We supply classroom kits to a large maker of school equipment, which reviews our contract every year.
It wants a wooden hydraulic excavator kit that pupils build, fill with water and work by hand, to feel how a liquid carries force.

1. Volume is 20,000 kits a year. Our customer may ask for new outlines each season, and these must not wait for new tooling.
2. The machine rolls on four wheels and has a turning cab and an arm with a bucket. The arm's three movements each have their own control; the cab is turned by hand.
3. A control takes 15 N from a thumb in normal use and 20 N at most. No cells, mains or gas cartridges.
4. Movement: boom up by 50°, stick in by 60°, bucket through 90°, cab 40° each way.
5. It picks up 20 g of dry lentils from the table and sets them down to one side. It must not tip forward with that load at full reach. The teeth reach 220 mm ahead of the chassis.
6. The loaded arm stays where it is when the thumb lets go.
7. Filled and parked, it fits a shelf space 520 mm long, 160 mm wide and 200 mm high, and weighs no more than 350 g.
8. The kit packs into a box 300 x 220 x 40 mm inside.
9. Pupils of ten and over build it with a screwdriver and a small spanner, without glue or drilling. Water can be topped up without taking the arm apart.
10. It is used indoors, with spills, and must pass EN 71-1.
11. Bought parts are stock items with a second source.
12. The maker has moulding, turning, sheet-metal, wood routing, laser cutting, printing and wire-working, with the usual suppliers of board, tube, springs, fasteners, medical and laboratory ware, and packaging.

**Design reasoning**

**What a thumb has to lift**

The hard case is the stretched arm. The lentils hang about 255 mm from the boom's foot: 0.020 kg x 9.81 x 0.255 m = 0.05 N m. I estimate the arm's own weight at another 0.09 N m, so the boom needs 0.14 N m. The thumb gives 15 N. The arm must also hold still unaided, the machine must not tip, and everything must pack flat.

**Water between equal syringes**

The water must be free of air. At 105 kPa above atmosphere a bubble shrinks to 101/206, about half its volume, and the thumb's travel is lost by as much. So each circuit is primed before use.

Stock 5 ml Luer syringes serve as both controls and cylinders. With equal bores the force passes 1:1, less about 2.5 N of seal drag in each: 15 - 5 = 10 N. A control of twice the area would shorten the thumb's travel, but leaves 12.5/2 - 2.5 = 3.75 N. On the boom's 30.7 mm lever that is 0.115 N m, less than the arm needs.

The 12.3 mm bore has 118.8 mm² of area, so a 20 N thumb makes at most 1.7 bar. Clear PVC hose of 4 x 2.5 mm pushes onto the nozzles.

**Three levers within a 44 mm stroke**

- Boom: the cylinder pivots 32 mm from the foot and pushes a lug 83 mm out. Sixty degrees take 32 mm. The lever is 30.7 mm at the bottom and 25.4 mm at the top, giving 0.31 and 0.25 N m against 0.14.
- Stick: a 36 mm tail turns 70° in 41 mm, which nearly uses up the stroke. Swinging the stick out is a pull, and suction gives about 9 N: 9 x 26.3 mm = 0.24 N m against about 0.05.
- Bucket: a cylinder pinned directly to a 21 mm horn would turn it 100° in about 32 mm, but with a lever of only 21 x cos 50° = 13.5 mm at the open end. Two rockers and a coupler take the same 32 mm and give 19 mm there, and 21 mm ten degrees further in. The lever falls from 21 to 10 mm as the bucket curls, so 0.21 N m becomes 0.10, still ample for 20 g, which takes 0.007.

Each cylinder hangs by its nozzle, whose taper wedges in a 4.3 mm hole in a small plate. Square tenons on the plate turn in round holes of the neighbouring walls. The bucket's cylinder must clear the stick, so its plate holds it 21.5 mm above the pivot. A cable tie through the plunger pulls the coupler; the thumb disc pushes it.

**One sheet thickness**

The structure is 2.5 mm plywood, laser cut. Solid blocks of wood would not pack flat. Steel-rule dies would need new tooling for each season's outline; the laser needs only a new file.

The bucket cylinder's plate sets the thickness. A 15 N peak, 21.5 mm from the plate's pivot, gives 323 N mm. Across the nozzle's hole 14.2 mm of wood remains, so the stress is 323/(14.2 x 2.5²/6) = 22 MPa. At 1.5 mm it would be 61 MPa, too much for thin plywood with crossed plies. A 2.5 mm sheet that is 8% thin sees 26 MPa, which the supplier must confirm it bears.

Tabs are 0.1 mm longer than their slots, and slots are 0.2 mm wider than the sheet because plywood varies. Tabs locate; screws, collars and small lips hold. Where a screw enters a plate's edge, a 1.5 mm slit takes the thread.

**Arm beside the driver**

A central arm would split the 70 mm cab into two strips 15 mm clear. Moving the arm 17.5 mm to the right leaves one compartment of 32.5 mm and a 30 mm bay, whose walls carry the boom's foot pin and its cylinder.

**A cab that turns but doesn't rock**

The loaded arm tries to lift the back of the cab with about 0.10 N m. A 48 mm acetal turntable slides on the deck, held down by a spring at 8.6 N: 8.6 x 24 mm = 0.21 N m. A nut clamped straight onto the deck would leave the friction to the pupil's wrist. Here the nut is drawn up against the end of the turntable's sleeve, so the spring always has the same length. A peg in an arc slot stops the cab at 45° each way, before the hoses wind up.

**Keeping the rear wheels down**

The lentils act 237 mm ahead of the front axle: 4,740 g mm. I estimate that the dry machine resists with 5,870. A separate control box would take three syringes, about 1,600 g mm, off the tail, and the machine would tip. So the controls sit in a rack over the rear axle. Its two posts are steel standoffs of 7 g, 130.5 mm behind the front axle; their 1,830 g mm makes the difference without separate ballast.

The syringes' finger flanges stand in slots in the deck and rack top. A second wall just ahead of them takes the thumb's push to the ribs. The deck's slots fit the flange tips closely, so a barrel can't turn out of them.

**Small pieces in large numbers**

Fourteen collars, two foot spacers and four wheel hubs are moulded in HDPE and grip knurled steel pins and axles. They have 1° of draft. The other posts are sawn ABS tube, whose 2 mm bore is the screw pilot. Syringes, screws, bolt, nut, washers, elbow, hose and tie are stock. Three plungers get a cross hole in a jig before packing, so the pupil drills nothing.

**Hoses, building and topping up**

The boom's nozzle points at the cab floor, so an elbow turns its hose sideways. The other two hoses run over the cab, with slack behind it for the swing.

The pupil builds the chassis with the turntable bolted in, then the wheels. The cylinders are primed on the bench; one is pinned under the boom, and the other two are closed between the sides of boom and stick. The cab closes round the boom; stick, bucket and rack follow. The control nozzles stand free on the deck, so a circuit is topped up there.

**Check against the brief**

1. New outlines: met for the plywood, by a new laser file. Volume: not shown; the laser hours for 20,000 kits have to be worked out.
2. Wheels, cab and separate controls: met.
3. Thumb force: met by calculation, at 15 N: 0.31 N m against 0.14. No cells, mains or gas: met, as water carries the force.
4. Movement: met, with 60°, 70°, 100° and 45° each way against 50°, 60°, 90° and 40°.
5. Reach: met, 243 mm against 220, but with the teeth 30 mm up. On the table their tips still reach nearly 221 mm. Force for 20 g: met, by the sum in 3. Tipping: to be tested, with an estimated limit of nearly 25 g dry. Carrying: to be tested, because the fully curled bucket clears the table only with the boom about 8° up, and its mouth leans a degree for each degree that the boom lifts or the stick swings out.
6. Holding: to be tested. Seal drag gives 5 N x 30.7 mm = 0.15 N m against 0.14. That margin rests on estimates, so the boom's control needs a friction ring on its plunger.
7. Space: met, at about 460 mm long with the controls out, 139 mm wide and about 157 mm high over the hose. Mass: the estimate is 235 g; water and a fuller count may bring it near 280 g. To be weighed.
8. Box: the plates' bounding rectangles total 0.13 m², and three 280 x 200 mm panels give 0.17 m². With a 15 mm layer of loose parts that is about 23 mm high. Met on area; nesting to be tested.
9. Topping up: met. Tools: missed narrowly, because the cable tie's tail has to be trimmed with scissors. The tie must be shortened as the kit is packed, so that its tail can stay on; before release a trial must show what length fingers can still pull tight and whether it clears the rockers. The model doesn't yet have the shortened tie.
10. Spills: to be tested, because wet plywood swells in its slots and bearings. EN 71-1: to be tested. Pin ends are chamfered. The four arm pins are 31 mm long and the tail pin 25.5 mm, so they end flush with their collars; at the foot pin's 37 mm they would stand 3 to 5.75 mm beyond them and could stab a hand.
11. Second source: to be tested for syringes, whose barrel and flange must match the rack.

These weak spots stay open. A level bucket of sand, 40 ml or about 65 g, tips the machine; the customer must say whether sand will be used, because the 73 g of ballast it needs at the rack's posts would bring the mass to about 350 g. A hard push against a blocked bucket puts 15 N x 21.5 mm = 320 N mm on one nozzle and can work it loose. The nozzle's root then sees 36 MPa, about where PP yields, so the plate must gain a cradle for the barrel. A thumb's push also rolls the machine forward unless the other fingers hold the rack; the building guide must show that grip, and a trial whether a child's hand spans its 74 mm.

design.py (build123d, millimetres) builds the pieces and their assembly, and ends with product, the parts list, where each made piece names the folder of its shop programs. Its other words: bodies: what moves as one, the first standing still; joins: how the copies of a body hold; joints: a tree, each at 0 in the pose drawn; holds_by: the pair that keeps a setting, or hand, or load; stops: copies that meet at the end of a range; loops: pins that close a linkage; rolls: how it runs on the floor; springs: their two ends; cables: drawn only; order: each copy with the way it comes from, and how far; show: about six seconds of the product at work; along: threaded on before the wire is fixed; tube: a soft hose that may be pinched shut; digs: goes into the ground; in_place: wound, tied or threaded where it sits; yearly: how many are made in a year; spec: the ratings, loads, sizes and flows of such a product; drives: what moves each axis; tools: tool points with their payload. Part 1 of 2:

FILE: design.py
"""Wooden hydraulic excavator kit: laser-cut plywood, steel pins and six 5 ml syringes."""
import math

from build123d import *


# ---- Plywood and fits
T = 2.5                     # basswood plywood
FIT = 0.1                   # a slot is this much shorter than its tab; tabs locate, screws, collars and keepers hold
SLOT_PLAY = 0.2             # and this much wider than the sheet, whose thickness varies by 8%
LEAD_IN = 0.4               # on the corners of every tab
PLAY = 0.25                 # side play of a pivot, each side
TAB, SHORT_TAB = 9.5, 5.5
TENON_HOLE = 3.8            # a square tenon of T x T turns in it
PIN_D, FOOT_PIN_L, PIN_HOLE = 2, 37, 2.2
PASS_HOLE = 3               # a pin or axle passes without bearing
PIN_CHAMFER = 0.3
GRIP_BORE = 1.98            # collars and hubs: 1% tight, and gripped by a knurl
PIN_KNURL, TAIL_KNURL, AXLE_KNURL = 2.5, 2.5, 10          # from each end, rolled up to 2.15 and drawn plain
FOOT_KNURL = (3.5, 6)       # from each end: under the spacers, and clear of the walls and the boom
SMALL_D, SMALL_L, WHEEL_SCREW_L = 2, 8, 10    # bright tapping screws
SMALL_HOLE, SMALL_PILOT, SLIT_L = 2.2, 1.5, 6
BIG_D, BIG_L, BIG_HOLE, BIG_PILOT = 2.6, 8, 2.8, 2   # black tapping screws
COLLAR_D, COLLAR_L, COLLAR_ROUND = 5, 3, 0.8
POST_D = 7
DRAFT, ROOT_R = 1, 0.5      # of the mouldings

# ---- Wheels
WHEEL_D, NOTCHES, NOTCH_W, NOTCH_DEPTH = 52, 18, 3, 1
WHEEL_Y = 63                # inner face
HUB_D, HUB_H, HUB_WALL, SPOKE_T = 22, 4, 1.2, 1.2
HUB_SCREWS = 8
HUB_BOSS_D, HUB_SCREW_BOSS_D, HUB_BOSS_H = 5.5, 4.5, 6
AXLE_L = 2 * WHEEL_Y - 1
AXLE_Z = WHEEL_D / 2

# ---- Chassis; x = 0 is its front
CHASSIS_L, CHASSIS_W, CHASSIS_GAP = 163, 100, 13
AXLE_INSET = 17.5
AXLE_X = (-CHASSIS_L + AXLE_INSET, -AXLE_INSET)
SIDE_TAB = 8                # over and under each axle
RIB_Y, RIB_INSET = 25, 1
RIB_TAB_X = (-125, -33)
CHASSIS_POSTS = [(x, s * 38) for x in (-130.5, -35.5) for s in (-1, 1)]
FLOOR_Z = AXLE_Z - CHASSIS_GAP / 2 - T
DECK_Z = FLOOR_Z + 2 * T + CHASSIS_GAP        # upper face

# ---- Syringe, 5 ml, along x from the root of its nozzle
BARREL_D, BORE, CONE_L = 13.6, 12.3, 3.5
LUER_TIP, LUER_TAPER, LUER_L, LUER_BORE = 4, 0.06, 9.5, 2                 # ISO 80369-7 Luer slip
LUER_ROOT = LUER_TIP + LUER_TAPER * LUER_L
LUER_SEAT = LUER_ROOT - LUER_TAPER * T        # just behind the plate that holds it
NOZZLE_HOLE = 4.3           # the taper wedges in it
FLANGE_X, FLANGE_T, FLANGE_L, FLANGE_W, FLANGE_ROUND = 57.5, 1.3, 22, 8, 3
CONE_X, SEAL_X, SEAL_L, STROKE = 1, 4, 5.5, 44    # the piston at home, against the cone
BEAD_BORE, SEAL_SEAT_D = 11.6, 8              # backstop, and the piston's groove
SEAL_D, SEAL_WAIST, SEAL_LIP = 12.8, 11.7, 0.3    # the piston's two lips, free: the bore squeezes them by 10%
STEM_W, STEM_T, NECK_D = 11.2, 1, 6
EYE_X, THUMB_X, THUMB_T, THUMB_D = 66, 68.5, 1.3, 14
TICKS, TICK_ML, TICK_W, TICK_DEPTH = 26, 0.2, 0.35, 0.15
PISTON_AREA = math.pi * BORE**2 / 4
CLOSED = T / 2 + EYE_X      # trunnion to eye, piston home
HOSE_D, HOSE_BORE, HOSE_WALL, HOSE_NECK = 4, 2.5, 0.6, 2  # the wall as stretched on a nozzle
HOSE_END = LUER_L + HOSE_NECK
LUER_GRIP = 0.04            # of a hose end or socket on a nozzle
ELBOW_D, ELBOW_X, ELBOW_ROLL = 6, 11.5, 30    # turns the boom's hose away from the cab floor, toward the cheek

# ---- Rack of the control syringes
RACK_X, RACK_L, RACK_H, RACK_ROUND = -137, 25, 20, 4      # RACK_X: front face
RACK_WALL_W = 98
CONTROL_Y = (0, -31, 31)    # of boom, stick and bucket
CONTROL_Z = DECK_Z + RACK_H / 2
BARREL_HOLE = BARREL_D + 0.2
FLANGE_SLOT_X, FLANGE_SLOT_L, FLANGE_SLOT_W = -158, 12, 1.8
FLANGE_KEY_L = 7            # the deck's slots fit the flanges' tips, so that a barrel can't turn and come out
CONTROL_X = FLANGE_SLOT_X + FLANGE_X + FLANGE_T / 2       # root of the nozzles
RACK_RIB_X, RACK_RIB_Y = -151, 18.5
REAR_WALL_X, REAR_WALL_W = FLANGE_SLOT_X + FLANGE_T / 2, 80               # the flanges push on its rear face
RACK_POSTS = [(-148, s * 44) for s in (-1, 1)]
RACK_POST_D, RACK_SCREW_D, RACK_SCREW_L, RACK_SCREW_HOLE = 8, 3, 8, 3.2

# ---- Cab, about its slewing bolt
SLEW_X, SLEW_RANGE = -31.5, 45
CAB_L, CAB_W, CAB_H, CAB_ROUND = 61, 70, 40, 3
TURNTABLE_H = 4
TURNTABLE_D, TURNTABLE_WALL, TURNTABLE_BOSS_D, SPOKES = 48, 2, 11, 6
PEG_R, PEG_D, PEG_CORE, PEG_L, PEG_PLAY = 16, 5, 2, 2.2, 0.5              # the slewing stop, and two keys in the cab floor
KEYS = [(0, s * PEG_R) for s in (-1, 1)]
BOLT_D, BOLT_L, BOLT_HOLE, SOCKET_HOLE = 5, 25, 5.3, 16
BOLT_HEAD_D, BOLT_HEAD_H, BOLT_NECK, BOLT_PLAIN = 13, 3, 3.5, 4.3         # DIN 603 M5
WASHER_D, WASHER_T, WASHER_HOLE = 15, 1, 5.3                              # ISO 7093 M5
SLEEVE_D, SLEEVE_HOLE, NECK_POCKET = 9.8, 10, 1.5                         # the turntable's journal in the deck
SHIM_D, SHIM_T = 16, 0.5                                                  # DIN 988 10 x 16
SPRING_D, SPRING_WIRE, SPRING_COILS, SPRING_FREE, SPRING_L = 12.5, 0.9, 2, 9.5, 5.5       # 8.6 N as fitted, and solid 1 further
SLEEVE_L = T + SHIM_T + SPRING_L              # the nut is drawn up against its end
CAB_Z = DECK_Z + TURNTABLE_H + T              # upper face of its floor
CAB_TAB_X = (-17.5, 17.5)
ROOF_STRIP, ROOF_FRONT = 14, 21
ROOF_TAB_X = (-24, 10)
KEEPER_H, KEEPER_LAP, KEEPER_L = 1.25, 1, 3   # lips outside the cheek's tabs: a laser's fit won't hold them in open notches
CAB_POST = (-24, 16)
STEP_X, STEP_H, CHEEK_ROUND = 3, 26, 6
NOSE_H = 7.5                # the walls' fronts curve back from this height
CAB_BACK_X, CAB_BACK_TAB, CAB_BACK_SCREW = -16, 32, 24
RELIEF_L, RELIEF_H = 6, 25  # the compartment's walls are cut back at the rear, where they swing past the hoses
ARCH_L, ARCH_H = 15, 4      # clears the slewing bolt's head
BAY_W, COMPARTMENT_W = CAB_W / 2 - 2 * T, CAB_W / 2 - T
ARM_Y = -T - BAY_W / 2
WALL_Y = (-(CAB_W - T) / 2, -T / 2, (CAB_W - T) / 2)      # cheek, middle wall, outer wall

# ---- Arm; points are (x, z), angles rise from +x
FOOT = Vector(-34, 79)
BOOM_W, BOOM_GAP, BOOM_CRANK, BOOM_REAR, BOOM_FRONT = 19, 20, 35, 62.5, 92
BOOM_POST_REAR, BOOM_POST_FRONT = 25, 26.5
EAR_R, LUG_L, LUG_DROP, LUG_ROUND = 6, 17, 8, 2
BOOM_TRUNNION, BOOM_CYLINDER_TILT = Vector(-7.5, 60.5), 37
STICK_TILT, STICK_CYLINDER_TILT = -36, 11
STICK_W, STICK_L, TAIL_L, TAPER_X, TIP_R = 19, 94.5, 36, 54, 6.5
STICK_GAP = BOOM_GAP - 2 * (T + PLAY)
WEB_X, WEB_L, WEB_TABS = 36.5, 24, 17
TRUNNION_D, TRUNNION_STRIP = 15.5, 9
MAST_X, MAST_H, MAST_D = -19, 21.5, 18.5      # the plate that holds the bucket cylinder, and swings with it
MAST_HEEL = 4.5
ROCKER_X, ROCKER_L, ROCKER_FOOT_R, ROCKER_HEAD_R, WAIST_R = 74.5, 21.5, 4.5, 6.5, 20
COUPLER_L, COUPLER_END, TIE_HOLE, TIE_HOLE_X = 27.5, 2.5, (2.5, 3), 2
TIE_W, TIE_T, TIE_HEAD = 1.8, 1, (4, 3, 3.5)
# The tie is pulled tight, as it must be to work: it draws the plunger 3.7 out, against the coupler's end bar
KNUCKLE_GAP = 1.95          # from the middle of that bar, whose corners rock on the thumb disc
BOOM_RANGE, STICK_RANGE, BUCKET_RANGE, BUCKET_OPEN = 60, 70, 90, -10      # the pistons are home at 0, 0 and BUCKET_OPEN

# ---- Bucket, about its pin, x along the mouth
BUCKET_TILT, BUCKET_GAP = -20.5, 34
SIDE_REAR, SIDE_CENTRE, SIDE_R = 7, Vector(33.5, 7.5), 28.5
BACK_FACE, BACK_H = 10, 21.5                  # the face that the ears stand on
BUCKET_TAB, BACK_TAB_Y, BACK_SCREW_Y = 6, 7, 16
SHELL_L, SHELL_TILTS, SEAM = 22.5, (28, -23), 0.1
LIP_L, LIP_TILT, LIP_TAB_X, LIP_SCREW_X = 32, -72, 10, 18
TEETH, TOOTH_H, TOOTH_TIP, TOOTH_GAP = 12, 3, 1, 0.4
HORN, HORN_R, HEEL_R, HORN_WAIST_R = Vector(-2, 19.5), 5, 4.5, 12
EAR_TAB_Y, EAR_SCREW_Y, EAR_HEEL_Y = 5.5, 12, 2


def polar(length, angle):
    return Vector(length, 0).rotate(Axis.Z, angle)


def heading(v):
    return math.degrees(math.atan2(v.Y, v.X))


def meet(a, ra, b, rb):
    """The point ra from a and rb from b, on the left of the line from a to b."""
    d = (b - a).length
    return a + polar(ra, heading(b - a) + math.degrees(math.acos((ra**2 + d**2 - rb**2) / (2 * ra * d))))


# ---- The linkage
KNEE = FOOT + polar(BOOM_REAR, BOOM_CRANK)
STICK_PIN = KNEE + polar(BOOM_FRONT, 0)
BOOM_POSTS = (FOOT + polar(BOOM_POST_REAR, BOOM_CRANK), STICK_PIN - polar(BOOM_POST_FRONT, 0))
LUG_PIN = BOOM_TRUNNION + polar(CLOSED, BOOM_CYLINDER_TILT)
TAIL_PIN = STICK_PIN - polar(TAIL_L, STICK_TILT)
STICK_TRUNNION = TAIL_PIN - polar(CLOSED, STICK_CYLINDER_TILT)
MAST_FOOT = STICK_PIN + polar(MAST_X, STICK_TILT)
ROCKER_PIN = STICK_PIN + polar(ROCKER_X, STICK_TILT)
BUCKET_PIN = STICK_PIN + polar(STICK_L, STICK_TILT)
BAR_L = COUPLER_END + TIE_HOLE_X - TIE_HOLE[0] / 2        # the coupler's end bar, behind the tie's hole


def four_bar(curl):
    """Rocker head, bucket horn and the middle of the coupler's end bar, with the bucket curled in by so many degrees."""
    horn = BUCKET_PIN + HORN.rotate(Axis.Z, BUCKET_TILT - curl)
    head = meet(ROCKER_PIN, ROCKER_L, horn, COUPLER_L)
    return head, horn, head + (horn - head).normalized() * (BAR_L / 2 - COUPLER_END)


def bucket_cylinder(curl):
    """Its tilt, and how far its plunger is out: it stands square on the mast and points at the coupler's end bar."""
    span = four_bar(curl)[2] - MAST_FOOT
    along = math.sqrt(span.length**2 - MAST_H**2)
    return heading(span) - heading(Vector(along, MAST_H)), along - KNUCKLE_GAP - THUMB_T - THUMB_X - T / 2


ROCKER_HEAD, BUCKET_HORN, KNUCKLE = four_bar(0)
BUCKET_CYLINDER_TILT, BUCKET_ROD_OUT = bucket_cylinder(0)
MAST_HEAD = MAST_FOOT + polar(MAST_H, BUCKET_CYLINDER_TILT + 90)
CYLINDERS = ((BOOM_TRUNNION, BOOM_CYLINDER_TILT), (STICK_TRUNNION, STICK_CYLINDER_TILT), (MAST_HEAD, BUCKET_CYLINDER_TILT))

# Inner corners of the bucket's panels, from the back to the lip
CORNERS = [Vector(BACK_FACE + T, BACK_H)]
for tilt in SHELL_TILTS:
    CORNERS.append(CORNERS[-1] + polar(SHELL_L, tilt))
SHELL_MIDDLES = [c + Vector(SHELL_L / 2, T / 2).rotate(Axis.Z, a) for c, a in zip(CORNERS, SHELL_TILTS)]
LIP_ROOT = CORNERS[-1] + polar(T / 2, LIP_TILT + 90)
BUCKET_SCREWS = (Vector(BACK_FACE + T / 2, BACK_SCREW_Y), LIP_ROOT + polar(LIP_SCREW_X, LIP_TILT))
SPACER_L = (BAY_W - BOOM_GAP) / 2 - T - PLAY              # beside the boom's foot

LOW, LEFT, RIGHT = (Align.CENTER, Align.MIN), (Align.MIN, Align.CENTER), (Align.MAX, Align.CENTER)
BOTH = (-1, 1)


# ---- Features of the plates; each works on the sketch that is open
def tabs(points, length, angle=0):
    """Each points along y, turned by that angle."""
    x, y = length / 2, T / 2
    with Locations(*[Location(p, angle) for p in points]):
        Polygon((-x, -y), (x, -y), (x, y - LEAD_IN), (x - LEAD_IN, y), (LEAD_IN - x, y), (-x, y - LEAD_IN), align=None)


def slots(points, length, angle=0):
    with Locations(*points):
        Rectangle(length - FIT, T + SLOT_PLAY, rotation=angle, mode=Mode.SUBTRACT)


def holes(points, d):
    with Locations(*points):
        Circle(d / 2, mode=Mode.SUBTRACT)


def edge_tabs(xs, width, length):
    """Tabs on both side edges of a cross plate."""
    tabs([(x, (width + T) / 2) for x in xs], length)
    tabs([(x, -(width + T) / 2) for x in xs], length, 180)


def screw_slits(x, width):
    """A tapping screw bites into the two faces of each slit."""
    with Locations(*[(x, s * (width - SLIT_L) / 2) for s in BOTH]):
        Rectangle(SMALL_PILOT, SLIT_L, mode=Mode.SUBTRACT)


def chassis_plate():
    """What floor and deck have in common."""
    Rectangle(CHASSIS_L, CHASSIS_W, align=RIGHT)
    edge_tabs(AXLE_X, CHASSIS_W, SIDE_TAB)
    slots([(x, s * RIB_Y) for x in RIB_TAB_X for s in BOTH], TAB)
    holes(CHASSIS_POSTS, BIG_HOLE)


def rack_seats(flange_slot_l):
    """What deck and rack top have in common."""
    slots([(RACK_X - T / 2, y) for y in CONTROL_Y], TAB, 90)
    slots([(RACK_RIB_X, s * RACK_RIB_Y) for s in BOTH], SHORT_TAB)
    with Locations(*[(FLANGE_SLOT_X, y) for y in CONTROL_Y]):
        Rectangle(FLANGE_SLOT_W, flange_slot_l, mode=Mode.SUBTRACT)
    holes(RACK_POSTS, RACK_SCREW_HOLE)


# ---- Chassis and rack
def make_chassis_floor():
    with BuildPart() as floor:
        with BuildSketch():
            chassis_plate()
            holes([(SLEW_X, 0)], SOCKET_HOLE)  # room for the slewing bolt and its nut
        extrude(amount=T)
    return floor.part


def make_deck():
    swing, slew = SLEW_RANGE - math.degrees(PEG_PLAY / PEG_R), Vector(SLEW_X, 0)
    with BuildPart() as deck:
        with BuildSketch():
            chassis_plate()
            rack_seats(FLANGE_KEY_L)
            holes([slew], SLEEVE_HOLE)
            with BuildLine(mode=Mode.PRIVATE) as track:  # the turntable's peg runs in it
                CenterArc(slew, PEG_R, 180 - swing, 2 * swing)
            SlotArc(track.wire(), PEG_D + 2 * PEG_PLAY, mode=Mode.SUBTRACT)
        extrude(amount=T)
    return deck.part


def make_chassis_side():
    with BuildPart() as side:
        with BuildSketch():
            Rectangle(CHASSIS_L, CHASSIS_GAP + 2 * T, align=RIGHT)
            slots([(x, s * (CHASSIS_GAP + T) / 2) for x in AXLE_X for s in BOTH], SIDE_TAB)
            holes([(x, 0) for x in AXLE_X], PIN_HOLE)
        extrude(amount=T)
    return side.part


def make_chassis_rib():
    with BuildPart() as rib:
        with BuildSketch():
            with Locations((-RIB_INSET, 0)):
                Rectangle(CHASSIS_L - 2 * RIB_INSET, CHASSIS_GAP, align=RIGHT)
            edge_tabs(RIB_TAB_X, CHASSIS_GAP, TAB)
            holes([(x, 0) for x in AXLE_X], PASS_HOLE)
        extrude(amount=T)
    return rib.part


def make_rack_wall():
    with BuildPart() as wall:
        with BuildSketch():
            Rectangle(RACK_WALL_W, RACK_H)
            edge_tabs(CONTROL_Y, RACK_H, TAB)
            holes([(y, 0) for y in CONTROL_Y], BARREL_HOLE)
        extrude(amount=T)
    return wall.part


def make_rack_rear_wall():  # hands the thumbs' push from the flanges to the ribs
    with BuildPart() as wall:
        with BuildSketch():
            Rectangle(REAR_WALL_W, RACK_H)
            holes([(y, 0) for y in CONTROL_Y], BARREL_HOLE)
        extrude(amount=T)
    return wall.part


def make_rack_rib():
    with BuildPart() as rib:
        with BuildSketch():
            with Locations((RACK_X - T - RACK_RIB_X, 0)):
                Rectangle(RACK_X - REAR_WALL_X - 2 * T, RACK_H, align=RIGHT)  # from wall to wall
            edge_tabs([0], RACK_H, SHORT_TAB)
        extrude(amount=T)
    return rib.part


def make_rack_top():
    with BuildPart() as top:
        with BuildSketch():
            with Locations((RACK_X, 0)):
                RectangleRounded(RACK_L, CHASSIS_W, RACK_ROUND, align=RIGHT)
            rack_seats(FLANGE_SLOT_L)
        extrude(amount=T)
    return top.part


def make_wheel_disc():
    with BuildPart() as disc:
        with BuildSketch():
            Circle(WHEEL_D / 2)
            with PolarLocations(WHEEL_D / 2, NOTCHES):
                Rectangle(2 * NOTCH_DEPTH, NOTCH_W, mode=Mode.SUBTRACT)
            holes([(s * HUB_SCREWS / 2, 0) for s in BOTH], SMALL_HOLE)
        extrude(amount=T)
    return disc.part


# ---- Cab; its walls stand on y = 0 of their own outline
CAB_ORIGIN = Vector(SLEW_X, CAB_Z)
FOOT_X = FOOT.X - SLEW_X


def wall_tabs(roof_xs):
    tabs([(x, -T / 2) for x in CAB_TAB_X], TAB, 180)
    tabs([(x, CAB_H + T / 2) for x in roof_xs], SHORT_TAB)


def keepers(xs, length):
    """Two lips on the right-hand edge of floor or roof, which reach round each tab of the cheek."""
    with Locations(*[(x, -CAB_W / 2) for x in xs]):
        SlotOverall(length + 2 * KEEPER_L, 2 * KEEPER_H)
        Rectangle(length - 2 * KEEPER_LAP, 2 * T, mode=Mode.SUBTRACT)


def boom_bearings():
    holes([FOOT - CAB_ORIGIN], PIN_HOLE)
    holes([BOOM_TRUNNION - CAB_ORIGIN], TENON_HOLE)


def compartment_outline():
    """Either wall of the driver's compartment."""
    rear = -CAB_L / 2
    with BuildSketch() as outline:
        with BuildLine():
            Polyline((ROOF_FRONT, CAB_H), (rear, CAB_H), (rear, RELIEF_H + RELIEF_L), (rear + RELIEF_L, RELIEF_H), (rear + RELIEF_L, 0),
                     (CAB_L / 2, 0), (CAB_L / 2, NOSE_H))
            TangentArc((CAB_L / 2, NOSE_H), (ROOF_FRONT, CAB_H), tangent=(0, 1))
        make_face()
        wall_tabs(ROOF_TAB_X)
        slots([(CAB_BACK_X, CAB_BACK_TAB)], TAB, 90)
        holes([(CAB_BACK_X, CAB_BACK_SCREW)], SMALL_HOLE)
    return outline.sketch


def make_cab_floor():
    with BuildPart() as floor:
        with BuildSketch():
            RectangleRounded(CAB_L, CAB_W, CAB_ROUND)
            keepers(CAB_TAB_X, TAB)
            slots([(x, y) for x in CAB_TAB_X for y in WALL_Y], TAB)
            Rectangle(BOLT_HOLE, BOLT_HOLE, mode=Mode.SUBTRACT)  # for the bolt's square neck
            holes(KEYS, PEG_D + 0.2)
            holes([CAB_POST], BIG_HOLE)
        extrude(amount=T)
    return floor.part


def make_cab_cheek():
    rear, front, top = -CAB_L / 2, CAB_L / 2, CAB_H + T
    with BuildPart() as cheek:
        with BuildSketch() as outline:
            Polygon((rear, 0), (front, 0), (front, STEP_H), (STEP_X, STEP_H), (STEP_X, top), (rear + ROOF_STRIP, top),
                    (rear + ROOF_STRIP, CAB_H), (rear, CAB_H), align=None)
            fillet([v for v in outline.vertices() if v.X > 0 and v.Y > 0], CHEEK_ROUND)
            wall_tabs(ROOF_TAB_X[:1])
            boom_bearings()
        extrude(amount=T)
    return cheek.part


def make_cab_middle_wall():
    outline = compartment_outline()
    with BuildPart() as wall:
        with BuildSketch():
            add(outline)
            Rectangle(ARCH_L, ARCH_H, align=LOW, mode=Mode.SUBTRACT)
            tabs([(FOOT_X, CAB_H + T / 2)], TAB)  # gives the foot pin as much wood above it as in the cheek
            boom_bearings()
        extrude(amount=T)
    return wall.part


def make_cab_outer_wall():
    outline = compartment_outline()
    with BuildPart() as wall:
        extrude(outline, amount=T, dir=(0, 0, 1))
    return wall.part


def make_cab_back():
    with BuildPart() as back:
        with BuildSketch():
            Rectangle(CAB_H, COMPARTMENT_W, align=LEFT)
            edge_tabs([CAB_BACK_TAB], COMPARTMENT_W, TAB)
            screw_slits(CAB_BACK_SCREW, COMPARTMENT_W)
        extrude(amount=T)
    return back.part


def make_cab_roof():
    rear, strip = -CAB_L / 2, -CAB_L / 2 + ROOF_STRIP
    with BuildPart() as roof:
        with BuildSketch():
            Polygon((rear, -CAB_W / 2), (strip, -CAB_W / 2), (strip, -T), (ROOF_FRONT, -T), (ROOF_FRONT, CAB_W / 2),
                    (rear, CAB_W / 2), align=None)
            keepers(ROOF_TAB_X[:1], SHORT_TAB)
            slots([(ROOF_TAB_X[0], y) for y in WALL_Y] + [(ROOF_TAB_X[1], y) for y in WALL_Y[1:]], SHORT_TAB)
            slots([(FOOT_X, WALL_Y[1])], TAB)
            holes([CAB_POST], BIG_HOLE)
        extrude(amount=T)
    return roof.part


# ---- Arm
def make_boom_side():
    knee, tip, lug, ear = (p - FOOT for p in (KNEE, STICK_PIN, LUG_PIN, STICK_TRUNNION))
    half = BOOM_W / 2
    foot_up, up = polar(half, BOOM_CRANK + 90), Vector(0, half)
    mitre = polar(half / math.cos(math.radians(BOOM_CRANK / 2)), 90 + BOOM_CRANK / 2)
    belly, lug_rear, lug_front = knee.Y - half, lug.X - LUG_L / 2, lug.X + LUG_L / 2
    with BuildPart() as side:
        with BuildSketch() as outline:
            with BuildLine():
                Polyline(-foot_up, knee - mitre, (lug_rear, belly), (lug_rear, belly - LUG_DROP),
                         (lug_front, belly - LUG_DROP), (lug_front, belly), tip - up)
                ThreePointArc(tip - up, tip + polar(half, 0), tip + up)
                Polyline(tip + up, knee + mitre, foot_up)
                ThreePointArc(foot_up, -polar(half, BOOM_CRANK), -foot_up)
            make_face()
            fillet([v for v in outline.vertices() if abs(v.X - lug_rear) < 0.1], LUG_ROUND)
            with Locations(ear):
                Circle(EAR_R)
            holes([(0, 0), tip, lug], PIN_HOLE)
            holes([ear], TENON_HOLE)
            holes([p - FOOT for p in BOOM_POSTS], BIG_HOLE)
        extrude(amount=T)
    return side.part


def make_stick_side():
    half = STICK_W / 2
    with BuildPart() as side:
        with BuildSketch():
            with BuildLine():
                Polyline((-TAIL_L, -half), (TAPER_X, -half), (STICK_L, -TIP_R))
                ThreePointArc((STICK_L, -TIP_R), (STICK_L + TIP_R, 0), (STICK_L, TIP_R))
                Polyline((STICK_L, TIP_R), (TAPER_X, half), (-TAIL_L, half))
                ThreePointArc((-TAIL_L, half), (-TAIL_L - half, 0), (-TAIL_L, -half))
            make_face()
            holes([(x, 0) for x in (-TAIL_L, 0, ROCKER_X, STICK_L)], PIN_HOLE)
            holes([(MAST_X, 0)], TENON_HOLE)
            holes([(WEB_X, 0)], SMALL_HOLE)
            slots([(WEB_X + s * WEB_TABS / 2, 0) for s in BOTH], SHORT_TAB)
        extrude(amount=T)
    return side.part


def make_stick_web():
    with BuildPart() as web:
        with BuildSketch():
            Rectangle(WEB_L, STICK_GAP)
            edge_tabs([s * WEB_TABS / 2 for s in BOTH], STICK_GAP, SHORT_TAB)
            screw_slits(0, STICK_GAP)
        extrude(amount=T)
    return web.part


def tenons(xs, gap):
    """Square pivots that end flush with side plates which stand gap apart."""
    with Locations(*[(x, 0) for x in xs]):
        Rectangle(T, gap + 2 * T)


def trunnion(gap):
    with BuildPart() as plate:
        with BuildSketch():
            Circle(TRUNNION_D / 2)
            Rectangle(TRUNNION_STRIP, gap - 2 * PLAY)
            tenons([0], gap)
            holes([(0, 0)], NOZZLE_HOLE)
        extrude(amount=T)
    return plate.part


def make_boom_trunnion():
    return trunnion(BAY_W)


def make_stick_trunnion():
    return trunnion(BOOM_GAP)


def make_mast():
    with BuildPart() as plate:
        with BuildSketch():
            with Locations((-MAST_HEEL, 0)):
                Rectangle(MAST_HEEL + MAST_H, STICK_GAP - 2 * PLAY, align=LEFT)
            with Locations((MAST_H, 0)):
                Circle(MAST_D / 2)
            tenons([0], STICK_GAP)
            holes([(MAST_H, 0)], NOZZLE_HOLE)
        extrude(amount=T)
    return plate.part


def waist(a, ra, b, rb, radius):
    """Three points of the hollow arc that joins two round ends, on the left from a to b."""
    centre = meet(a, ra + radius, b, rb + radius)
    start, end = ((p - centre).normalized() for p in (a, b))
    return [centre + way * radius for way in (start, (start + end).normalized(), end)]


def make_rocker():
    foot, head = Vector(0, 0), Vector(ROCKER_L, 0)
    upper = waist(foot, ROCKER_FOOT_R, head, ROCKER_HEAD_R, WAIST_R)
    lower = waist(head, ROCKER_HEAD_R, foot, ROCKER_FOOT_R, WAIST_R)
    with BuildPart() as rocker:
        with BuildSketch():
            with BuildLine():
                ThreePointArc(*lower[::-1])
                ThreePointArc(lower[0], (ROCKER_L + ROCKER_HEAD_R, 0), upper[2])
                ThreePointArc(*upper[::-1])
                ThreePointArc(upper[0], (-ROCKER_FOOT_R, 0), lower[2])
            make_face()
            holes([foot], PIN_HOLE)
            holes([head], TENON_HOLE)
        extrude(amount=T)
    return rocker.part


def make_coupler():
    with BuildPart() as coupler:
        with BuildSketch():
            with Locations((-COUPLER_END, 0)):
                Rectangle(COUPLER_L + 2 * COUPLER_END, BOOM_GAP - 2 * PLAY, align=LEFT)
            tenons([0, COUPLER_L], BOOM_GAP)
            with Locations((TIE_HOLE_X, 0)):
                Rectangle(*TIE_HOLE, mode=Mode.SUBTRACT)
        extrude(amount=T)
    return coupler.part


# ---- Bucket
def make_bucket_side():
    shoulder = Vector(SIDE_REAR, SIDE_CENTRE.Y + math.sqrt(SIDE_R**2 - (SIDE_CENTRE.X - SIDE_REAR)**2))
    brow = SIDE_CENTRE + polar(SIDE_R, LIP_TILT + 90)
    nose = brow + polar(brow.Y / math.sin(math.radians(-LIP_TILT)), LIP_TILT)
    with BuildPart() as side:
        with BuildSketch():
            with BuildLine():
                Polyline(shoulder, (SIDE_REAR, 0), nose, brow)
                ThreePointArc(brow, SIDE_CENTRE + polar(SIDE_R, 90), shoulder)
            make_face()
            slots([(BACK_FACE + T / 2, BACK_TAB_Y)], BUCKET_TAB, 90)
            for middle, tilt in zip(SHELL_MIDDLES, SHELL_TILTS):
                slots([middle], BUCKET_TAB, tilt)
            slots([LIP_ROOT + polar(LIP_TAB_X, LIP_TILT)], BUCKET_TAB, LIP_TILT)
            holes(BUCKET_SCREWS, SMALL_HOLE)
        extrude(amount=T)
    return side.part


def make_bucket_back():
    with BuildPart() as back:
        with BuildSketch():
            Rectangle(BACK_H, BUCKET_GAP, align=LEFT)
            edge_tabs([BACK_TAB_Y], BUCKET_GAP, BUCKET_TAB)
            screw_slits(BACK_SCREW_Y, BUCKET_GAP)
            slots([(EAR_TAB_Y, s * (BOOM_GAP + T) / 2) for s in BOTH], SHORT_TAB)
            holes([(EAR_SCREW_Y, s * (BOOM_GAP + T) / 2) for s in BOTH], SMALL_HOLE)
        extrude(amount=T)
    return back.part


def make_bucket_shell():
    with BuildPart() as shell:
        with BuildSketch():
            Rectangle(SHELL_L - 2 * SEAM, BUCKET_GAP)
            edge_tabs([0], BUCKET_GAP, BUCKET_TAB)
        extrude(amount=T)
    return shell.part


def make_bucket_lip():
    pitch = (BUCKET_GAP + TOOTH_GAP) / TEETH
    root = pitch - TOOTH_GAP
    with BuildPart() as lip:
        with BuildSketch():
            Rectangle(LIP_L - TOOTH_H, BUCKET_GAP, align=LEFT)
            with Locations((LIP_L - TOOTH_H, 0)), GridLocations(0, pitch, 1, TEETH):
                Polygon((0, -root / 2), (TOOTH_H, -TOOTH_TIP / 2), (TOOTH_H, TOOTH_TIP / 2), (0, root / 2), align=None)
            edge_tabs([LIP_TAB_X], BUCKET_GAP, BUCKET_TAB)
            screw_slits(LIP_SCREW_X, BUCKET_GAP)
        extrude(amount=T)
    return lip.part


def make_bucket_ear():
    hollow = waist(Vector(0, 0), HEEL_R, HORN, HORN_R, HORN_WAIST_R)
    crest = HORN + polar(HORN_R, 110)
    with BuildPart() as ear:
        with BuildSketch():
            with BuildLine():
                TangentArc((0, -HEEL_R), (BACK_FACE, EAR_HEEL_Y), tangent=(1, 0))
                Line((BACK_FACE, EAR_HEEL_Y), (BACK_FACE, BACK_H))
                TangentArc(crest, (BACK_FACE, BACK_H), tangent=polar(1, 20))
                ThreePointArc(crest, HORN + polar(HORN_R, 180), hollow[2])
                ThreePointArc(*hollow[::-1])
                ThreePointArc(hollow[0], (-HEEL_R, 0), (0, -HEEL_R))
            make_face()
            tabs([(BACK_FACE + T / 2, EAR_TAB_Y)], SHORT_TAB, -90)
            with Locations((BACK_FACE, EAR_SCREW_Y)):  # for a screw from inside the bucket
                Rectangle(SLIT_L, SMALL_PILOT, align=RIGHT, mode=Mode.SUBTRACT)
            holes([(0, 0)], PIN_HOLE)
            holes([HORN], TENON_HOLE)
        extrude(amount=T)
    return ear.part


# ---- Plastic and steel pieces, along z
ON_BASE = (Align.CENTER, Align.CENTER, Align.MIN)


def lean(height):
    return height * math.tan(math.radians(DRAFT))


def spoked_dish(d, height, wall, spokes, bosses):
    """A web with a rim, spokes and bosses (place, diameter); the pockets between them have round corners."""
    with BuildSketch(Plane.XY.offset(height)) as pockets:
        Circle(d / 2 - wall)
        for k in range(spokes // 2):
            Rectangle(d, SPOKE_T, rotation=k * 360 / spokes, mode=Mode.SUBTRACT)
        for place, boss_d in bosses:
            holes([place], boss_d)
        fillet(pockets.vertices(), 2 * ROOT_R)
    with BuildPart() as dish:
        Cone(d / 2, d / 2 - lean(height), height, align=ON_BASE)
        extrude(pockets.sketch, amount=height - wall, dir=(0, 0, -1), taper=DRAFT, mode=Mode.SUBTRACT)
        fillet(dish.edges().filter_by_position(Axis.Z, wall - 0.01, wall + 0.01), ROOT_R)
    return dish.part


def peg(d, height):
    """A drafted stud on each place that is open."""
    Cone(d / 2, d / 2 - lean(height), height, align=ON_BASE)


def make_hub():
    screws = [(s * HUB_SCREWS / 2, 0) for s in BOTH]
    dish = spoked_dish(HUB_D, HUB_H, HUB_WALL, 4, [((0, 0), HUB_BOSS_D), *[(p, HUB_SCREW_BOSS_D) for p in screws]])
    with BuildPart() as hub:
        add(dish)
        with Locations((0, 0, HUB_H)):
            peg(HUB_BOSS_D, HUB_BOSS_H - HUB_H)
            with Locations(*screws):
                peg(HUB_SCREW_BOSS_D, HUB_BOSS_H - HUB_H)
                Hole(SMALL_PILOT / 2)
        with Locations((0, 0, HUB_BOSS_H)):
            CounterSinkHole(GRIP_BORE / 2, GRIP_BORE / 2 + PIN_CHAMFER, counter_sink_angle=90)
    return hub.part


def make_turntable():  # its web lies under the cab floor, its rim slides on the deck and its sleeve turns in it
    stop = (-PEG_R, 0)
    dish = spoked_dish(TURNTABLE_D, TURNTABLE_H, TURNTABLE_WALL, SPOKES, [((0, 0), TURNTABLE_BOSS_D), (stop, PEG_D)])
    with BuildPart() as table:
        add(dish)
        with Locations((*stop, TURNTABLE_H)):
            peg(PEG_D, PEG_L)
        with Locations(TURNED), Locations(*KEYS):
            peg(PEG_D, PEG_L)
        with Locations(stop, *KEYS):
            Hole(PEG_CORE / 2)
        with Locations((0, 0, TURNTABLE_H)):
            peg(SLEEVE_D, SLEEVE_L)
        chamfer(table.edges().sort_by(Axis.Z)[-1], PIN_CHAMFER)
        with BuildSketch():
            Circle(BOLT_HOLE / 2 - 0.05)
        extrude(amount=TURNTABLE_H + SLEEVE_L, taper=-DRAFT, mode=Mode.SUBTRACT)
        with BuildSketch():  # for the bolt's square neck
            Rectangle(BOLT_HOLE + 0.1, BOLT_HOLE + 0.1)
        extrude(amount=NECK_POCKET, taper=DRAFT, mode=Mode.SUBTRACT)
    return table.part


def collar(length):
    bore = GRIP_BORE / 2
    with BuildPart() as ring:
        with BuildSketch(Plane.XZ) as section:
            Polygon((bore + PIN_CHAMFER, 0), (COLLAR_D / 2, 0), (COLLAR_D / 2 - lean(length), length), (bore, length), (bore, PIN_CHAMFER), align=None)
            fillet(section.vertices().group_by(Axis.Y)[-1].sort_by(Axis.X)[-1], COLLAR_ROUND)
        revolve(axis=Axis.Z)
    return ring.part


def make_collar():
    return collar(COLLAR_L)


def make_foot_spacer():  # a short collar between boom and wall: it centres the boom and keeps the foot pin in
    return collar(SPACER_L)


def post(length):
    with BuildPart() as tube:
        with BuildSketch():
            Circle(POST_D / 2)
            Circle(BIG_PILOT / 2, mode=Mode.SUBTRACT)
        extrude(amount=length)
    return tube.part


def make_chassis_post():
    return post(CHASSIS_GAP)


def make_post():  # between the boom's sides
    return post(BOOM_GAP)


def make_cab_post():
    return post(CAB_H)


def wire(length):
    with BuildPart() as rod:
        Cylinder(PIN_D / 2, length)
        chamfer(rod.edges().filter_by(GeomType.CIRCLE), PIN_CHAMFER)
    return rod.part


def make_pin():  # ends flush with its collars, as the tail pin does
    return wire(BOOM_GAP + 2 * (T + COLLAR_L))


def make_tail_pin():
    return wire(STICK_GAP + 2 * (T + COLLAR_L))


def make_foot_pin():
    return wire(FOOT_PIN_L)


def make_axle():
    return wire(AXLE_L)


def make_slewing_spring():
    with BuildPart() as coil:
        Cylinder(SPRING_D / 2, SPRING_L, align=ON_BASE)
        Hole(SPRING_D / 2 - SPRING_WIRE)
    return coil.part


# ---- Bought pieces
def pan_screw(d, length, head_r, head_h, point_r, point_l):
    crown = 0.68 * head_r
    with BuildPart() as screw:
        with BuildSketch(Plane.XZ):
            with BuildLine():
                Polyline((crown, head_h), (0, head_h), (0, -length), (point_r, -length), (d / 2, point_l - length), (d / 2, 0),
                         (head_r, 0), (head_r, head_h / 2))
                TangentArc((head_r, head_h / 2), (crown, head_h), tangent=(0, 1))
            make_face()
        revolve(axis=Axis.Z)
        for plane in (Plane.XZ, Plane.YZ):  # cross recess
            with BuildSketch(plane):
                Polygon((-0.55 * d, head_h), (-0.15 * d, 0.25 * d), (0.15 * d, 0.25 * d), (0.55 * d, head_h), align=None)
            extrude(amount=0.12 * d, both=True, mode=Mode.SUBTRACT)
    return screw.part


def tapping_screw(d, length):
    return pan_screw(d, length, head_r=0.95 * d, head_h=0.83 * d, point_r=0.1 * d, point_l=0.8 * d)


def make_rack_screw():  # ISO 7045 M3
    return pan_screw(RACK_SCREW_D, RACK_SCREW_L, head_r=2.8, head_h=2.4, point_r=1.15, point_l=0.35)


def make_rack_post():
    with BuildPart() as standoff:
        Cylinder(RACK_POST_D / 2, RACK_H, align=ON_BASE)
        chamfer(standoff.edges().filter_by(GeomType.CIRCLE), PIN_CHAMFER)
        Hole(RACK_SCREW_D / 2)
    return standoff.part


def make_bright_screw():
    return tapping_screw(SMALL_D, SMALL_L)


def make_wheel_screw():
    return tapping_screw(SMALL_D, WHEEL_SCREW_L)


def make_black_screw():
    return tapping_screw(BIG_D, BIG_L)


def make_slewing_bolt():  # DIN 603 M5: the square neck keeps it from turning while the nut is set from below
    dome = (BOLT_HEAD_D**2 / 4 + BOLT_HEAD_H**2) / (2 * BOLT_HEAD_H)
    hanging = (Align.CENTER, Align.CENTER, Align.MAX)
    with BuildPart() as bolt:
        with Locations((0, 0, BOLT_HEAD_H - dome)):
            Sphere(dome)
        split(bisect_by=Plane.XY, keep=Keep.TOP)
        Box(BOLT_D, BOLT_D, BOLT_NECK, align=hanging)
        Cylinder(2.24, BOLT_L, align=hanging)
        with Locations((0, 0, -BOLT_PLAIN)):  # the thread
            Cylinder(BOLT_D / 2, BOLT_L - BOLT_PLAIN, align=hanging)
        chamfer(bolt.edges().sort_by(Axis.Z)[0], 0.5)
    return bolt.part


def make_lock_nut():  # ISO 7040 M5
    with BuildPart() as nut:
        with BuildSketch():
            RegularPolygon(4, 6, major_radius=False)
        extrude(amount=4.7)
        with Locations((0, 0, 4.7)):
            Cone(3.75, 3.2, 1.5, align=ON_BASE)
        Hole(BOLT_D / 2)
    return nut.part


def washer(d, bore, thickness):
    with BuildPart() as ring:
        Cylinder(d / 2, thickness, align=ON_BASE)
        Hole(bore / 2)
    return ring.part


def make_large_washer():
    return washer(WASHER_D, WASHER_HOLE, WASHER_T)


def make_shim():
    return washer(SHIM_D, SLEEVE_HOLE, SHIM_T)


def make_barrel():
    r, bore, end = BARREL_D / 2, BORE / 2, FLANGE_X + FLANGE_T
    bead = SEAL_X + SEAL_L + STROKE
    pitch = 1000 * TICK_ML / PISTON_AREA
    with BuildPart() as barrel:
        with BuildSketch(Plane.YZ.offset(FLANGE_X)):
            RectangleRounded(FLANGE_L, FLANGE_W, FLANGE_ROUND)
            Circle(bore, mode=Mode.SUBTRACT)
        extrude(amount=FLANGE_T)
        with BuildSketch():
            Polygon((-LUER_L, LUER_BORE / 2), (CONE_X, LUER_BORE / 2), (SEAL_X, bore), (bead, bore), (bead, BEAD_BORE / 2),
                    (bead + 1, BEAD_BORE / 2), (bead + 2, bore), (end, bore), (end, r), (CONE_L, r), (0, LUER_ROOT / 2),
                    (-LUER_L, LUER_TIP / 2), align=None)
        revolve(axis=Axis.X)
        for every, sweep in ((1, 22), (5, 45)):  # the scale: fifths and whole millilitres
            with BuildSketch(Plane.XZ):
                with Locations(*[(SEAL_X + TICK_W + k * pitch, r) for k in range(0, TICKS, every)]):
                    Rectangle(TICK_W, 2 * TICK_DEPTH)
            revolve(axis=Axis((0, 0, 0), (-1, 0, 0)), revolution_arc=sweep, mode=Mode.SUBTRACT)
        with BuildSketch(Plane.XZ):  # the line that they stand on
            with Locations((SEAL_X + TICK_W / 2, r)):
                Rectangle((TICKS - 1) * pitch + TICK_W, 2 * TICK_DEPTH, align=LEFT)
        revolve(axis=Axis.X, revolution_arc=math.degrees(TICK_W / r), mode=Mode.SUBTRACT)
    return barrel.part


def make_control_barrel():
    return make_barrel()


def make_control_seal():
    return make_piston_seal()


def make_piston_seal():
    lip, waist, rear = SEAL_D / 2, SEAL_WAIST / 2, SEAL_X + SEAL_L
    with BuildPart() as seal:
        with BuildSketch():
            Polygon((SEAL_X, SEAL_SEAT_D / 2), (rear, SEAL_SEAT_D / 2), (rear, lip), (rear - SEAL_LIP, lip), (rear - 2 * SEAL_LIP, waist),
                    (SEAL_X + 2 * SEAL_LIP, waist), (SEAL_X + SEAL_LIP, lip), (SEAL_X, lip), align=None)
        revolve(axis=Axis.X)
    return seal.part


def make_control_plunger():
    front = SEAL_X + SEAL_L
    rim_x = CONE_X + (SEAL_X - CONE_X) * (STEM_W - LUER_BORE) / (BORE - LUER_BORE)
    with BuildPart() as plunger:
        with BuildSketch(Plane.YZ.offset(front)):
            Rectangle(STEM_W, STEM_T)
            Rectangle(STEM_T, STEM_W)
        extrude(amount=FLANGE_X - front)
        with BuildSketch():
            Polygon((CONE_X, 0), (front + THUMB_T, 0), (front + THUMB_T, STEM_W / 2), (front, STEM_W / 2), (front, SEAL_SEAT_D / 2),
                    (SEAL_X, SEAL_SEAT_D / 2), (SEAL_X, STEM_W / 2), (rim_x, STEM_W / 2), (CONE_X, LUER_BORE / 2), align=None)
            Polygon((FLANGE_X - 1, 0), (THUMB_X + THUMB_T, 0), (THUMB_X + THUMB_T, THUMB_D / 2), (THUMB_X, THUMB_D / 2), (THUMB_X, NECK_D / 2),
                    (EYE_X - PIN_HOLE, NECK_D / 2), (FLANGE_X - 1, NECK_D / 2 + 1.5), align=None)
        revolve(axis=Axis.X)
    return plunger.part


def make_plunger():
    plain = make_control_plunger()
    with BuildPart() as plunger:
        add(plain)
        with Locations((EYE_X, 0, 0)):
            Hole(PIN_HOLE / 2)
    return plunger.part


def make_hose_end():
    """The end of a hose, stretched over a nozzle; behind a trunnion plate it keeps the barrel in when the cylinder pulls."""
    root, tip = (LUER_SEAT - LUER_GRIP) / 2, (LUER_TIP - LUER_GRIP) / 2
    with BuildPart() as end:
        with BuildSketch():
            Polygon((-T, root), (-T, root + HOSE_WALL), (-LUER_L, tip + HOSE_WALL), (-HOSE_END, HOSE_D / 2), (-HOSE_END, HOSE_BORE / 2),
                    (-LUER_L, tip), align=None)
        revolve(axis=Axis.X)
    return end.part


def make_elbow():
    """A Luer socket on the boom cylinder's nozzle, close behind the trunnion plate, and a like nozzle along y for the hose."""
    r, bore, end = ELBOW_D / 2, LUER_BORE / 2, -ELBOW_X - ELBOW_D / 2
    tip = r + LUER_L - T
    with BuildPart() as elbow:
        with BuildSketch():
            Polygon((-T, r), (end, r), (end, 0), (-ELBOW_X - bore, 0), (-ELBOW_X - bore, bore), (-LUER_L, bore),
                    (-LUER_L, (LUER_TIP - LUER_GRIP) / 2), (-T, (LUER_SEAT - LUER_GRIP) / 2), align=None)
        revolve(axis=Axis.X)
        with BuildSketch(Plane.XZ.offset(-tip)):
            with Locations((-ELBOW_X, 0)):
                Circle(LUER_TIP / 2)
        extrude(amount=tip - r / 2, taper=-math.degrees(math.atan(LUER_TAPER / 2)))
        with BuildSketch(Plane.XZ.offset(-tip)):
            with Locations((-ELBOW_X, 0)):
                Circle(bore - 0.1)
        extrude(amount=tip, mode=Mode.SUBTRACT)
    return elbow.part


def make_cable_tie():
    """Pulled tight through the plunger's eye, which is its origin, over the thumb disc's rim and round the coupler's end bar."""
    back, rim = Vector(THUMB_X - EYE_X, THUMB_D / 2), Vector(THUMB_X + THUMB_T - EYE_X, THUMB_D / 2)
    bar, bar_r = Vector(rim.X + KNUCKLE_GAP, 0), math.hypot(BAR_L, T) / 2
    slope = heading(bar - rim) + math.degrees(math.asin(bar_r / (bar - rim).length))
    apex = bar + Vector(bar_r / math.sin(math.radians(-slope)), 0)
    upper = [rim, back, Vector(TIE_T / 2, NECK_D / 2)]
    with BuildSketch() as loop:
        Polygon(apex, *upper, *[(p.X, -p.Y) for p in upper[::-1]], align=None)
        fillet(loop.vertices().sort_by(Axis.X)[-1], bar_r)
    with BuildPart() as tie:
        with BuildSketch():
            offset(loop.sketch, TIE_T)
            add(loop.sketch, mode=Mode.SUBTRACT)
        extrude(amount=TIE_W / 2, both=True)
        with Locations(Location(rim, slope)):
            Box(*TIE_HEAD, align=(Align.MIN, Align.MIN, Align.CENTER))
    return tie.part


# ---- Places
def upright(point, y=ARM_Y, angle=0):
    """A frame in a lengthwise plane: x at that angle, y above it, z toward the right-hand side."""
    at, along = Vector(point), polar(1, angle)
    return Plane((at.X, y, at.Y), (along.X, 0, along.Y), (0, -1, 0)).location


CENTRED = Pos(0, 0, -T / 2)
ACROSS = Rot(-90, 0, 0) * CENTRED             # a plate that spans the frame from side to side
TURNED = Rot(180, 0, 0)
FORWARD = Rot(0, 90, 0)                       # the way a screw's head faces
SYRINGES = [upright(p, angle=a) * Pos(T / 2, 0, 0) for p, a in CYLINDERS]
CONTROLS = [upright((CONTROL_X, CONTROL_Z), y, 180) for y in CONTROL_Y]
ELBOW = SYRINGES[0] * Rot(ELBOW_ROLL, 0, 0)
NOZZLES = [ELBOW * Pos(-ELBOW_X, ELBOW_D / 2 - T, 0) * Rot(0, 0, -90), *SYRINGES[1:], *CONTROLS]


def sides(frame, gap):
    """Two plates, gap apart, the right-hand one first."""
    return [frame * Pos(0, 0, gap / 2), frame * Pos(0, 0, -gap / 2 - T)]


def ends(frame, width):
    """Two round pieces that face outward, width apart, the right-hand one first."""
    return [frame * Pos(0, 0, width / 2), frame * TURNED * Pos(0, 0, width / 2)]


def spot(point, y=ARM_Y):
    return [round(point.X, 3), y, round(point.Y, 3)]

if __name__ == "__main__":
    cab = Pos(SLEW_X, 0, CAB_Z)
    under_deck = Pos(SLEW_X, 0, DECK_Z - T) * TURNED
    cab_back = upright((SLEW_X + CAB_BACK_X, CAB_Z), COMPARTMENT_W / 2, 90)
    axles = [upright((x, AXLE_Z), 0) for x in AXLE_X]
    wheels = [end for axle in axles for end in ends(axle, 2 * WHEEL_Y)]
    boom, stick, bucket = upright(FOOT), upright(STICK_PIN, angle=STICK_TILT), upright(BUCKET_PIN, angle=BUCKET_TILT)
    mast = upright(MAST_FOOT, angle=BUCKET_CYLINDER_TILT + 90)
    trunnions = [upright(p, angle=a + 90) * ACROSS for p, a in CYLINDERS[:2]]
    scale_up, bucket_rod = Rot(-90, 0, 0), SYRINGES[2] * Pos(BUCKET_ROD_OUT, 0, 0)
    barrels, plungers = [*SYRINGES[:2], SYRINGES[2] * scale_up], [*SYRINGES[:2], bucket_rod * scale_up]
    wide, narrow = BOOM_GAP + 2 * T, STICK_GAP + 2 * T
    pivots = [(upright(p), w) for p, w in ((LUG_PIN, wide), (STICK_PIN, wide), (BUCKET_PIN, wide), (ROCKER_PIN, wide), (TAIL_PIN, narrow))]
    # Each post, by its middle and its length, has a black screw through the plate at either end
    posts = ([(Pos(x, y, AXLE_Z), CHASSIS_GAP) for x, y in CHASSIS_POSTS] + [(upright(p), BOOM_GAP) for p in BOOM_POSTS]
             + [(cab * Pos(*CAB_POST, CAB_H / 2), CAB_H)])
    post_feet = [middle * Pos(0, 0, -length / 2) for middle, length in posts]

    chassis_side, chassis_rib, rack_rib, wheel_disc = make_chassis_side(), make_chassis_rib(), make_rack_rib(), make_wheel_disc()
    boom_side, stick_side, rocker = make_boom_side(), make_stick_side(), make_rocker()
    bucket_side, bucket_shell, bucket_ear = make_bucket_side(), make_bucket_shell(), make_bucket_ear()
    hub, pin, axle, pin_collar, foot_spacer = make_hub(), make_pin(), make_axle(), make_collar(), make_foot_spacer()
    chassis_post, boom_post, rack_post, rack_screw = make_chassis_post(), make_post(), make_rack_post(), make_rack_screw()
    bright_screw, wheel_screw, black_screw = make_bright_screw(), make_wheel_screw(), make_black_screw()
    barrel, plunger, piston_seal, hose_end = make_barrel(), make_plunger(), make_piston_seal(), make_hose_end()
    control_barrel, control_plunger, control_seal = make_control_barrel(), make_control_plunger(), make_control_seal()

    assembly = Compound(children=[
        Pos(0, 0, FLOOR_Z) * make_chassis_floor(),  # Chassis floor-1
        Pos(0, 0, DECK_Z - T) * make_deck(),  # Deck-1
        *[p * chassis_side for p in sides(upright((0, AXLE_Z), 0), CHASSIS_W)],  # Chassis side
        *[p * chassis_rib for p in sides(upright((0, AXLE_Z), 0), 2 * RIB_Y - T)],  # Chassis rib
        Plane.YZ.location * Pos(0, CONTROL_Z, RACK_X - T) * make_rack_wall(),  # Rack wall-1
        Plane.YZ.location * Pos(0, CONTROL_Z, REAR_WALL_X) * make_rack_rear_wall(),  # Rack rear wall-1
        *[p * rack_rib for p in sides(upright((RACK_RIB_X, CONTROL_Z), 0), 2 * RACK_RIB_Y - T)],  # Rack rib
        Pos(0, 0, DECK_Z + RACK_H) * make_rack_top(),  # Rack top-1
        *[p * axle for p in axles],  # Axle
        *[p * Pos(0, 0, k * T) * wheel_disc for p in wheels for k in (0, 1)],  # Wheel disc
        *[p * TURNED * hub for p in wheels],  # Hub
        cab * Pos(0, 0, -T) * TURNED * make_turntable(),  # Turntable-1
        cab * make_slewing_bolt(),  # Slewing bolt-1
        under_deck * make_shim(),  # Shim-1
        under_deck * Pos(0, 0, SHIM_T) * make_slewing_spring(),  # Slewing spring-1
        under_deck * Pos(0, 0, SHIM_T + SPRING_L) * make_large_washer(),  # Large washer-1
        under_deck * Pos(0, 0, SHIM_T + SPRING_L + WASHER_T) * make_lock_nut(),  # Lock nut-1
        cab * Pos(0, 0, -T) * make_cab_floor(),  # Cab floor-1
        upright(CAB_ORIGIN, WALL_Y[0]) * CENTRED * make_cab_cheek(),  # Cab cheek-1
        upright(CAB_ORIGIN, WALL_Y[1]) * CENTRED * make_cab_middle_wall(),  # Cab middle wall-1
        upright(CAB_ORIGIN, WALL_Y[2]) * CENTRED * make_cab_outer_wall(),  # Cab outer wall-1
        cab_back * ACROSS * make_cab_back(),  # Cab back-1
        cab * Pos(0, 0, CAB_H) * make_cab_roof(),  # Cab roof-1
        *[p * boom_side for p in sides(boom, BOOM_GAP)],  # Boom side
        *[p * stick_side for p in sides(stick, STICK_GAP)],  # Stick side
        stick * Pos(WEB_X, 0, 0) * ACROSS * make_stick_web(),  # Stick web-1
        trunnions[0] * make_boom_trunnion(),  # Boom trunnion-1
        trunnions[1] * make_stick_trunnion(),  # Stick trunnion-1
        mast * ACROSS * make_mast(),  # Mast-1
        *[p * rocker for p in sides(upright(ROCKER_PIN, angle=heading(ROCKER_HEAD - ROCKER_PIN)), BOOM_GAP)],  # Rocker
        upright(ROCKER_HEAD, angle=heading(BUCKET_HORN - ROCKER_HEAD)) * ACROSS * make_coupler(),  # Coupler-1
        *[p * bucket_side for p in sides(bucket, BUCKET_GAP)],  # Bucket side
        *[p * bucket_ear for p in sides(bucket, BOOM_GAP)],  # Bucket ear
        bucket * Location((BACK_FACE + T / 2, 0), 90) * ACROSS * make_bucket_back(),  # Bucket back-1
        *[bucket * Location(m, a) * ACROSS * bucket_shell for m, a in zip(SHELL_MIDDLES, SHELL_TILTS)],  # Bucket shell
        bucket * Location(LIP_ROOT, LIP_TILT) * ACROSS * make_bucket_lip(),  # Bucket lip-1
        *[p * chassis_post for p in post_feet[:4]],  # Chassis post
        *[p * boom_post for p in post_feet[4:6]],  # Post
        post_feet[6] * make_cab_post(),  # Cab post-1
        *[Pos(x, y, DECK_Z) * rack_post for x, y in RACK_POSTS],  # Rack post
        *[p * pin for p, _ in pivots[:4]],  # Pin
        upright(TAIL_PIN) * make_tail_pin(),  # Tail pin-1
        boom * make_foot_pin(),  # Foot pin-1
        *[e * pin_collar for p, width in pivots for e in ends(p, width)],  # Collar
        *[e * pin_collar for p in axles for e in ends(p, CHASSIS_W + 2 * (T + PLAY))],  # Collar
        *[e * foot_spacer for e in ends(boom, wide)],  # Foot spacer
        *[e * black_screw for middle, length in posts for e in ends(middle, length + 2 * T)],  # Black screw
        *[e * rack_screw for x, y in RACK_POSTS for e in ends(Pos(x, y, CONTROL_Z), RACK_H + 2 * T)],  # Rack screw
        *[p * Pos(s * HUB_SCREWS / 2, 0, 2 * T) * wheel_screw for p in wheels for s in BOTH],  # Wheel screw
        *[e * bright_screw for e in ends(stick * Pos(WEB_X, 0, 0), narrow)],  # Bright screw
        *[e * bright_screw for p in BUCKET_SCREWS for e in ends(bucket * Pos(p), BUCKET_GAP + 2 * T)],  # Bright screw
        *[e * bright_screw for e in ends(cab_back * Pos(CAB_BACK_SCREW, 0, 0), COMPARTMENT_W + 2 * T)],  # Bright screw
        *[bucket * Pos(BACK_FACE + T, EAR_SCREW_Y, -s * (BOOM_GAP + T) / 2) * FORWARD * bright_screw for s in BOTH],  # Bright screw
        *[p * barrel for p in barrels],  # Barrel
        *[p * plunger for p in plungers],  # Plunger
        *[p * piston_seal for p in plungers],  # Piston seal
        *[p * control_barrel for p in CONTROLS],  # Control barrel
        *[p * control_plunger for p in CONTROLS],  # Control plunger
        *[p * control_seal for p in CONTROLS],  # Control seal
        ELBOW * make_elbow(),  # Elbow-1
        *[p * hose_end for p in NOZZLES],  # Hose end
        bucket_rod * Pos(EYE_X, 0, 0) * make_cable_tie(),  # Cable tie-1
    ])


# ---- The product
def copies(piece, *numbers):
    return [f"{piece}-{n}" for n in numbers]


def rod(n):
    return [f"Plunger-{n}", f"Piston seal-{n}"]


def syringe(n):
    return [f"Barrel-{n}", *rod(n)]


def control(n):
    return [f"Control {piece}-{n}" for piece in ("barrel", "plunger", "seal")]


def pinned(n):
    return [f"Pin-{n}" if n < 5 else "Tail pin-1", *copies("Collar", 2 * n - 1, 2 * n)]


def wheel(n):
    return [f"Hub-{n}", *copies("Wheel disc", 2 * n - 1, 2 * n), *copies("Wheel screw", 2 * n - 1, 2 * n)]


def pressed(piece, *others):
    return [[piece, other, "press"] for other in others]


def hinge(name, on, at, axis, limits=None):
    return {"name": name, "type": "hinge", "on": on, "moves": name, "at": at, "axis": axis, **({"range": limits} if limits else {})}


def slide(name, on, point, angle, y=ARM_Y, out=0):
    return {"name": name, "type": "slide", "on": on, "moves": name, "at": spot(point, y), "axis": way(angle), "range": [-out, STROKE - out]}


def put(names, way, travel):
    return {"put": [names] if isinstance(names, str) else names, "from": way, "travel": travel}


def group(name, first, *steps):
    return {"group": name, "steps": [{"put": [first] if isinstance(first, str) else first}, *steps]}


def way(angle):
    v = polar(1, angle)
    return [v.X, 0, v.Y]


def strokes(boom, stick, bucket):
    """How far each cylinder is out at these joint angles."""
    lug = FOOT + (LUG_PIN - FOOT).rotate(Axis.Z, boom)
    tail = STICK_PIN + (TAIL_PIN - STICK_PIN).rotate(Axis.Z, -stick)
    return (lug - BOOM_TRUNNION).length - CLOSED, (tail - STICK_TRUNNION).length - CLOSED, bucket_cylinder(bucket)[1]


AXES = ("boom", "stick", "bucket")
CHARGE = strokes(BOOM_RANGE, STICK_RANGE, BUCKET_RANGE)   # mm of stroke; the water in each circuit ends its range
THUMB, THUMB_PEAK, SEAL_DRAG = 15, 20, 2.5                # newtons on a control plunger, and lost in each syringe
NOZZLE_PLATES = ("Boom trunnion-1", "Stick trunnion-1", "Mast-1")
LEVERS = [math.degrees(b - a) for a, b in zip(strokes(0, 0, 0), strokes(1, 1, 1))]        # mm, with the arm stretched out


def pose(seconds, boom, stick, bucket, **more):
    controls = {f"{axis} control": round(full - out, 1) for axis, full, out in zip(AXES, CHARGE, strokes(boom, stick, bucket))}
    return {"move": {"boom": boom, "stick": stick, "bucket": bucket, **controls, **more}, "seconds": seconds}


def mouth(n, inset=0):
    """Where the hose leaves Hose end-n."""
    return [round(v, 3) for v in (NOZZLES[n - 1] * Pos(inset - HOSE_END, 0, 0)).position]


def inward(n):
    """The way into Hose end-n."""
    return list(NOZZLES[n - 1].x_axis.direction)


def hose(n, *points):
    """From control n through those points to its cylinder."""
    return {"d": HOSE_D, "finish": "clear",
            "through": [["chassis", mouth(n + 3), way(0)], *points, [f"{AXES[n - 1]} barrel", mouth(n), inward(n)]]}


UP, DOWN, NEAR, FAR, REAR = [0, 0, 1], [0, 0, -1], [0, -1, 0], [0, 1, 0], [-1, 0, 0]
PLYWOOD = ["Chassis floor", "Deck", "Chassis side", "Chassis rib", "Rack wall", "Rack rear wall", "Rack rib", "Rack top", "Wheel disc",
           "Cab floor", "Cab cheek", "Cab middle wall", "Cab outer wall", "Cab back", "Cab roof", "Boom side", "Stick side", "Stick web",
           "Boom trunnion", "Stick trunnion", "Mast", "Rocker", "Coupler",
           "Bucket side", "Bucket ear", "Bucket back", "Bucket shell", "Bucket lip"]
MADE = [(PLYWOOD, "plywood", "maple"), (["Chassis post", "Post", "Cab post"], "ABS", "#b4b6ba plastic"), (["Hub"], "HDPE", "#9a9ca2 plastic"),
        (["Turntable"], "acetal (POM)", "#9a9ca2 plastic"), (["Collar", "Foot spacer"], "HDPE", "#e08a00 plastic"),
        (["Pin", "Tail pin", "Foot pin", "Axle"], "steel C45", "nickel"), (["Slewing spring"], "spring steel", "steel")]
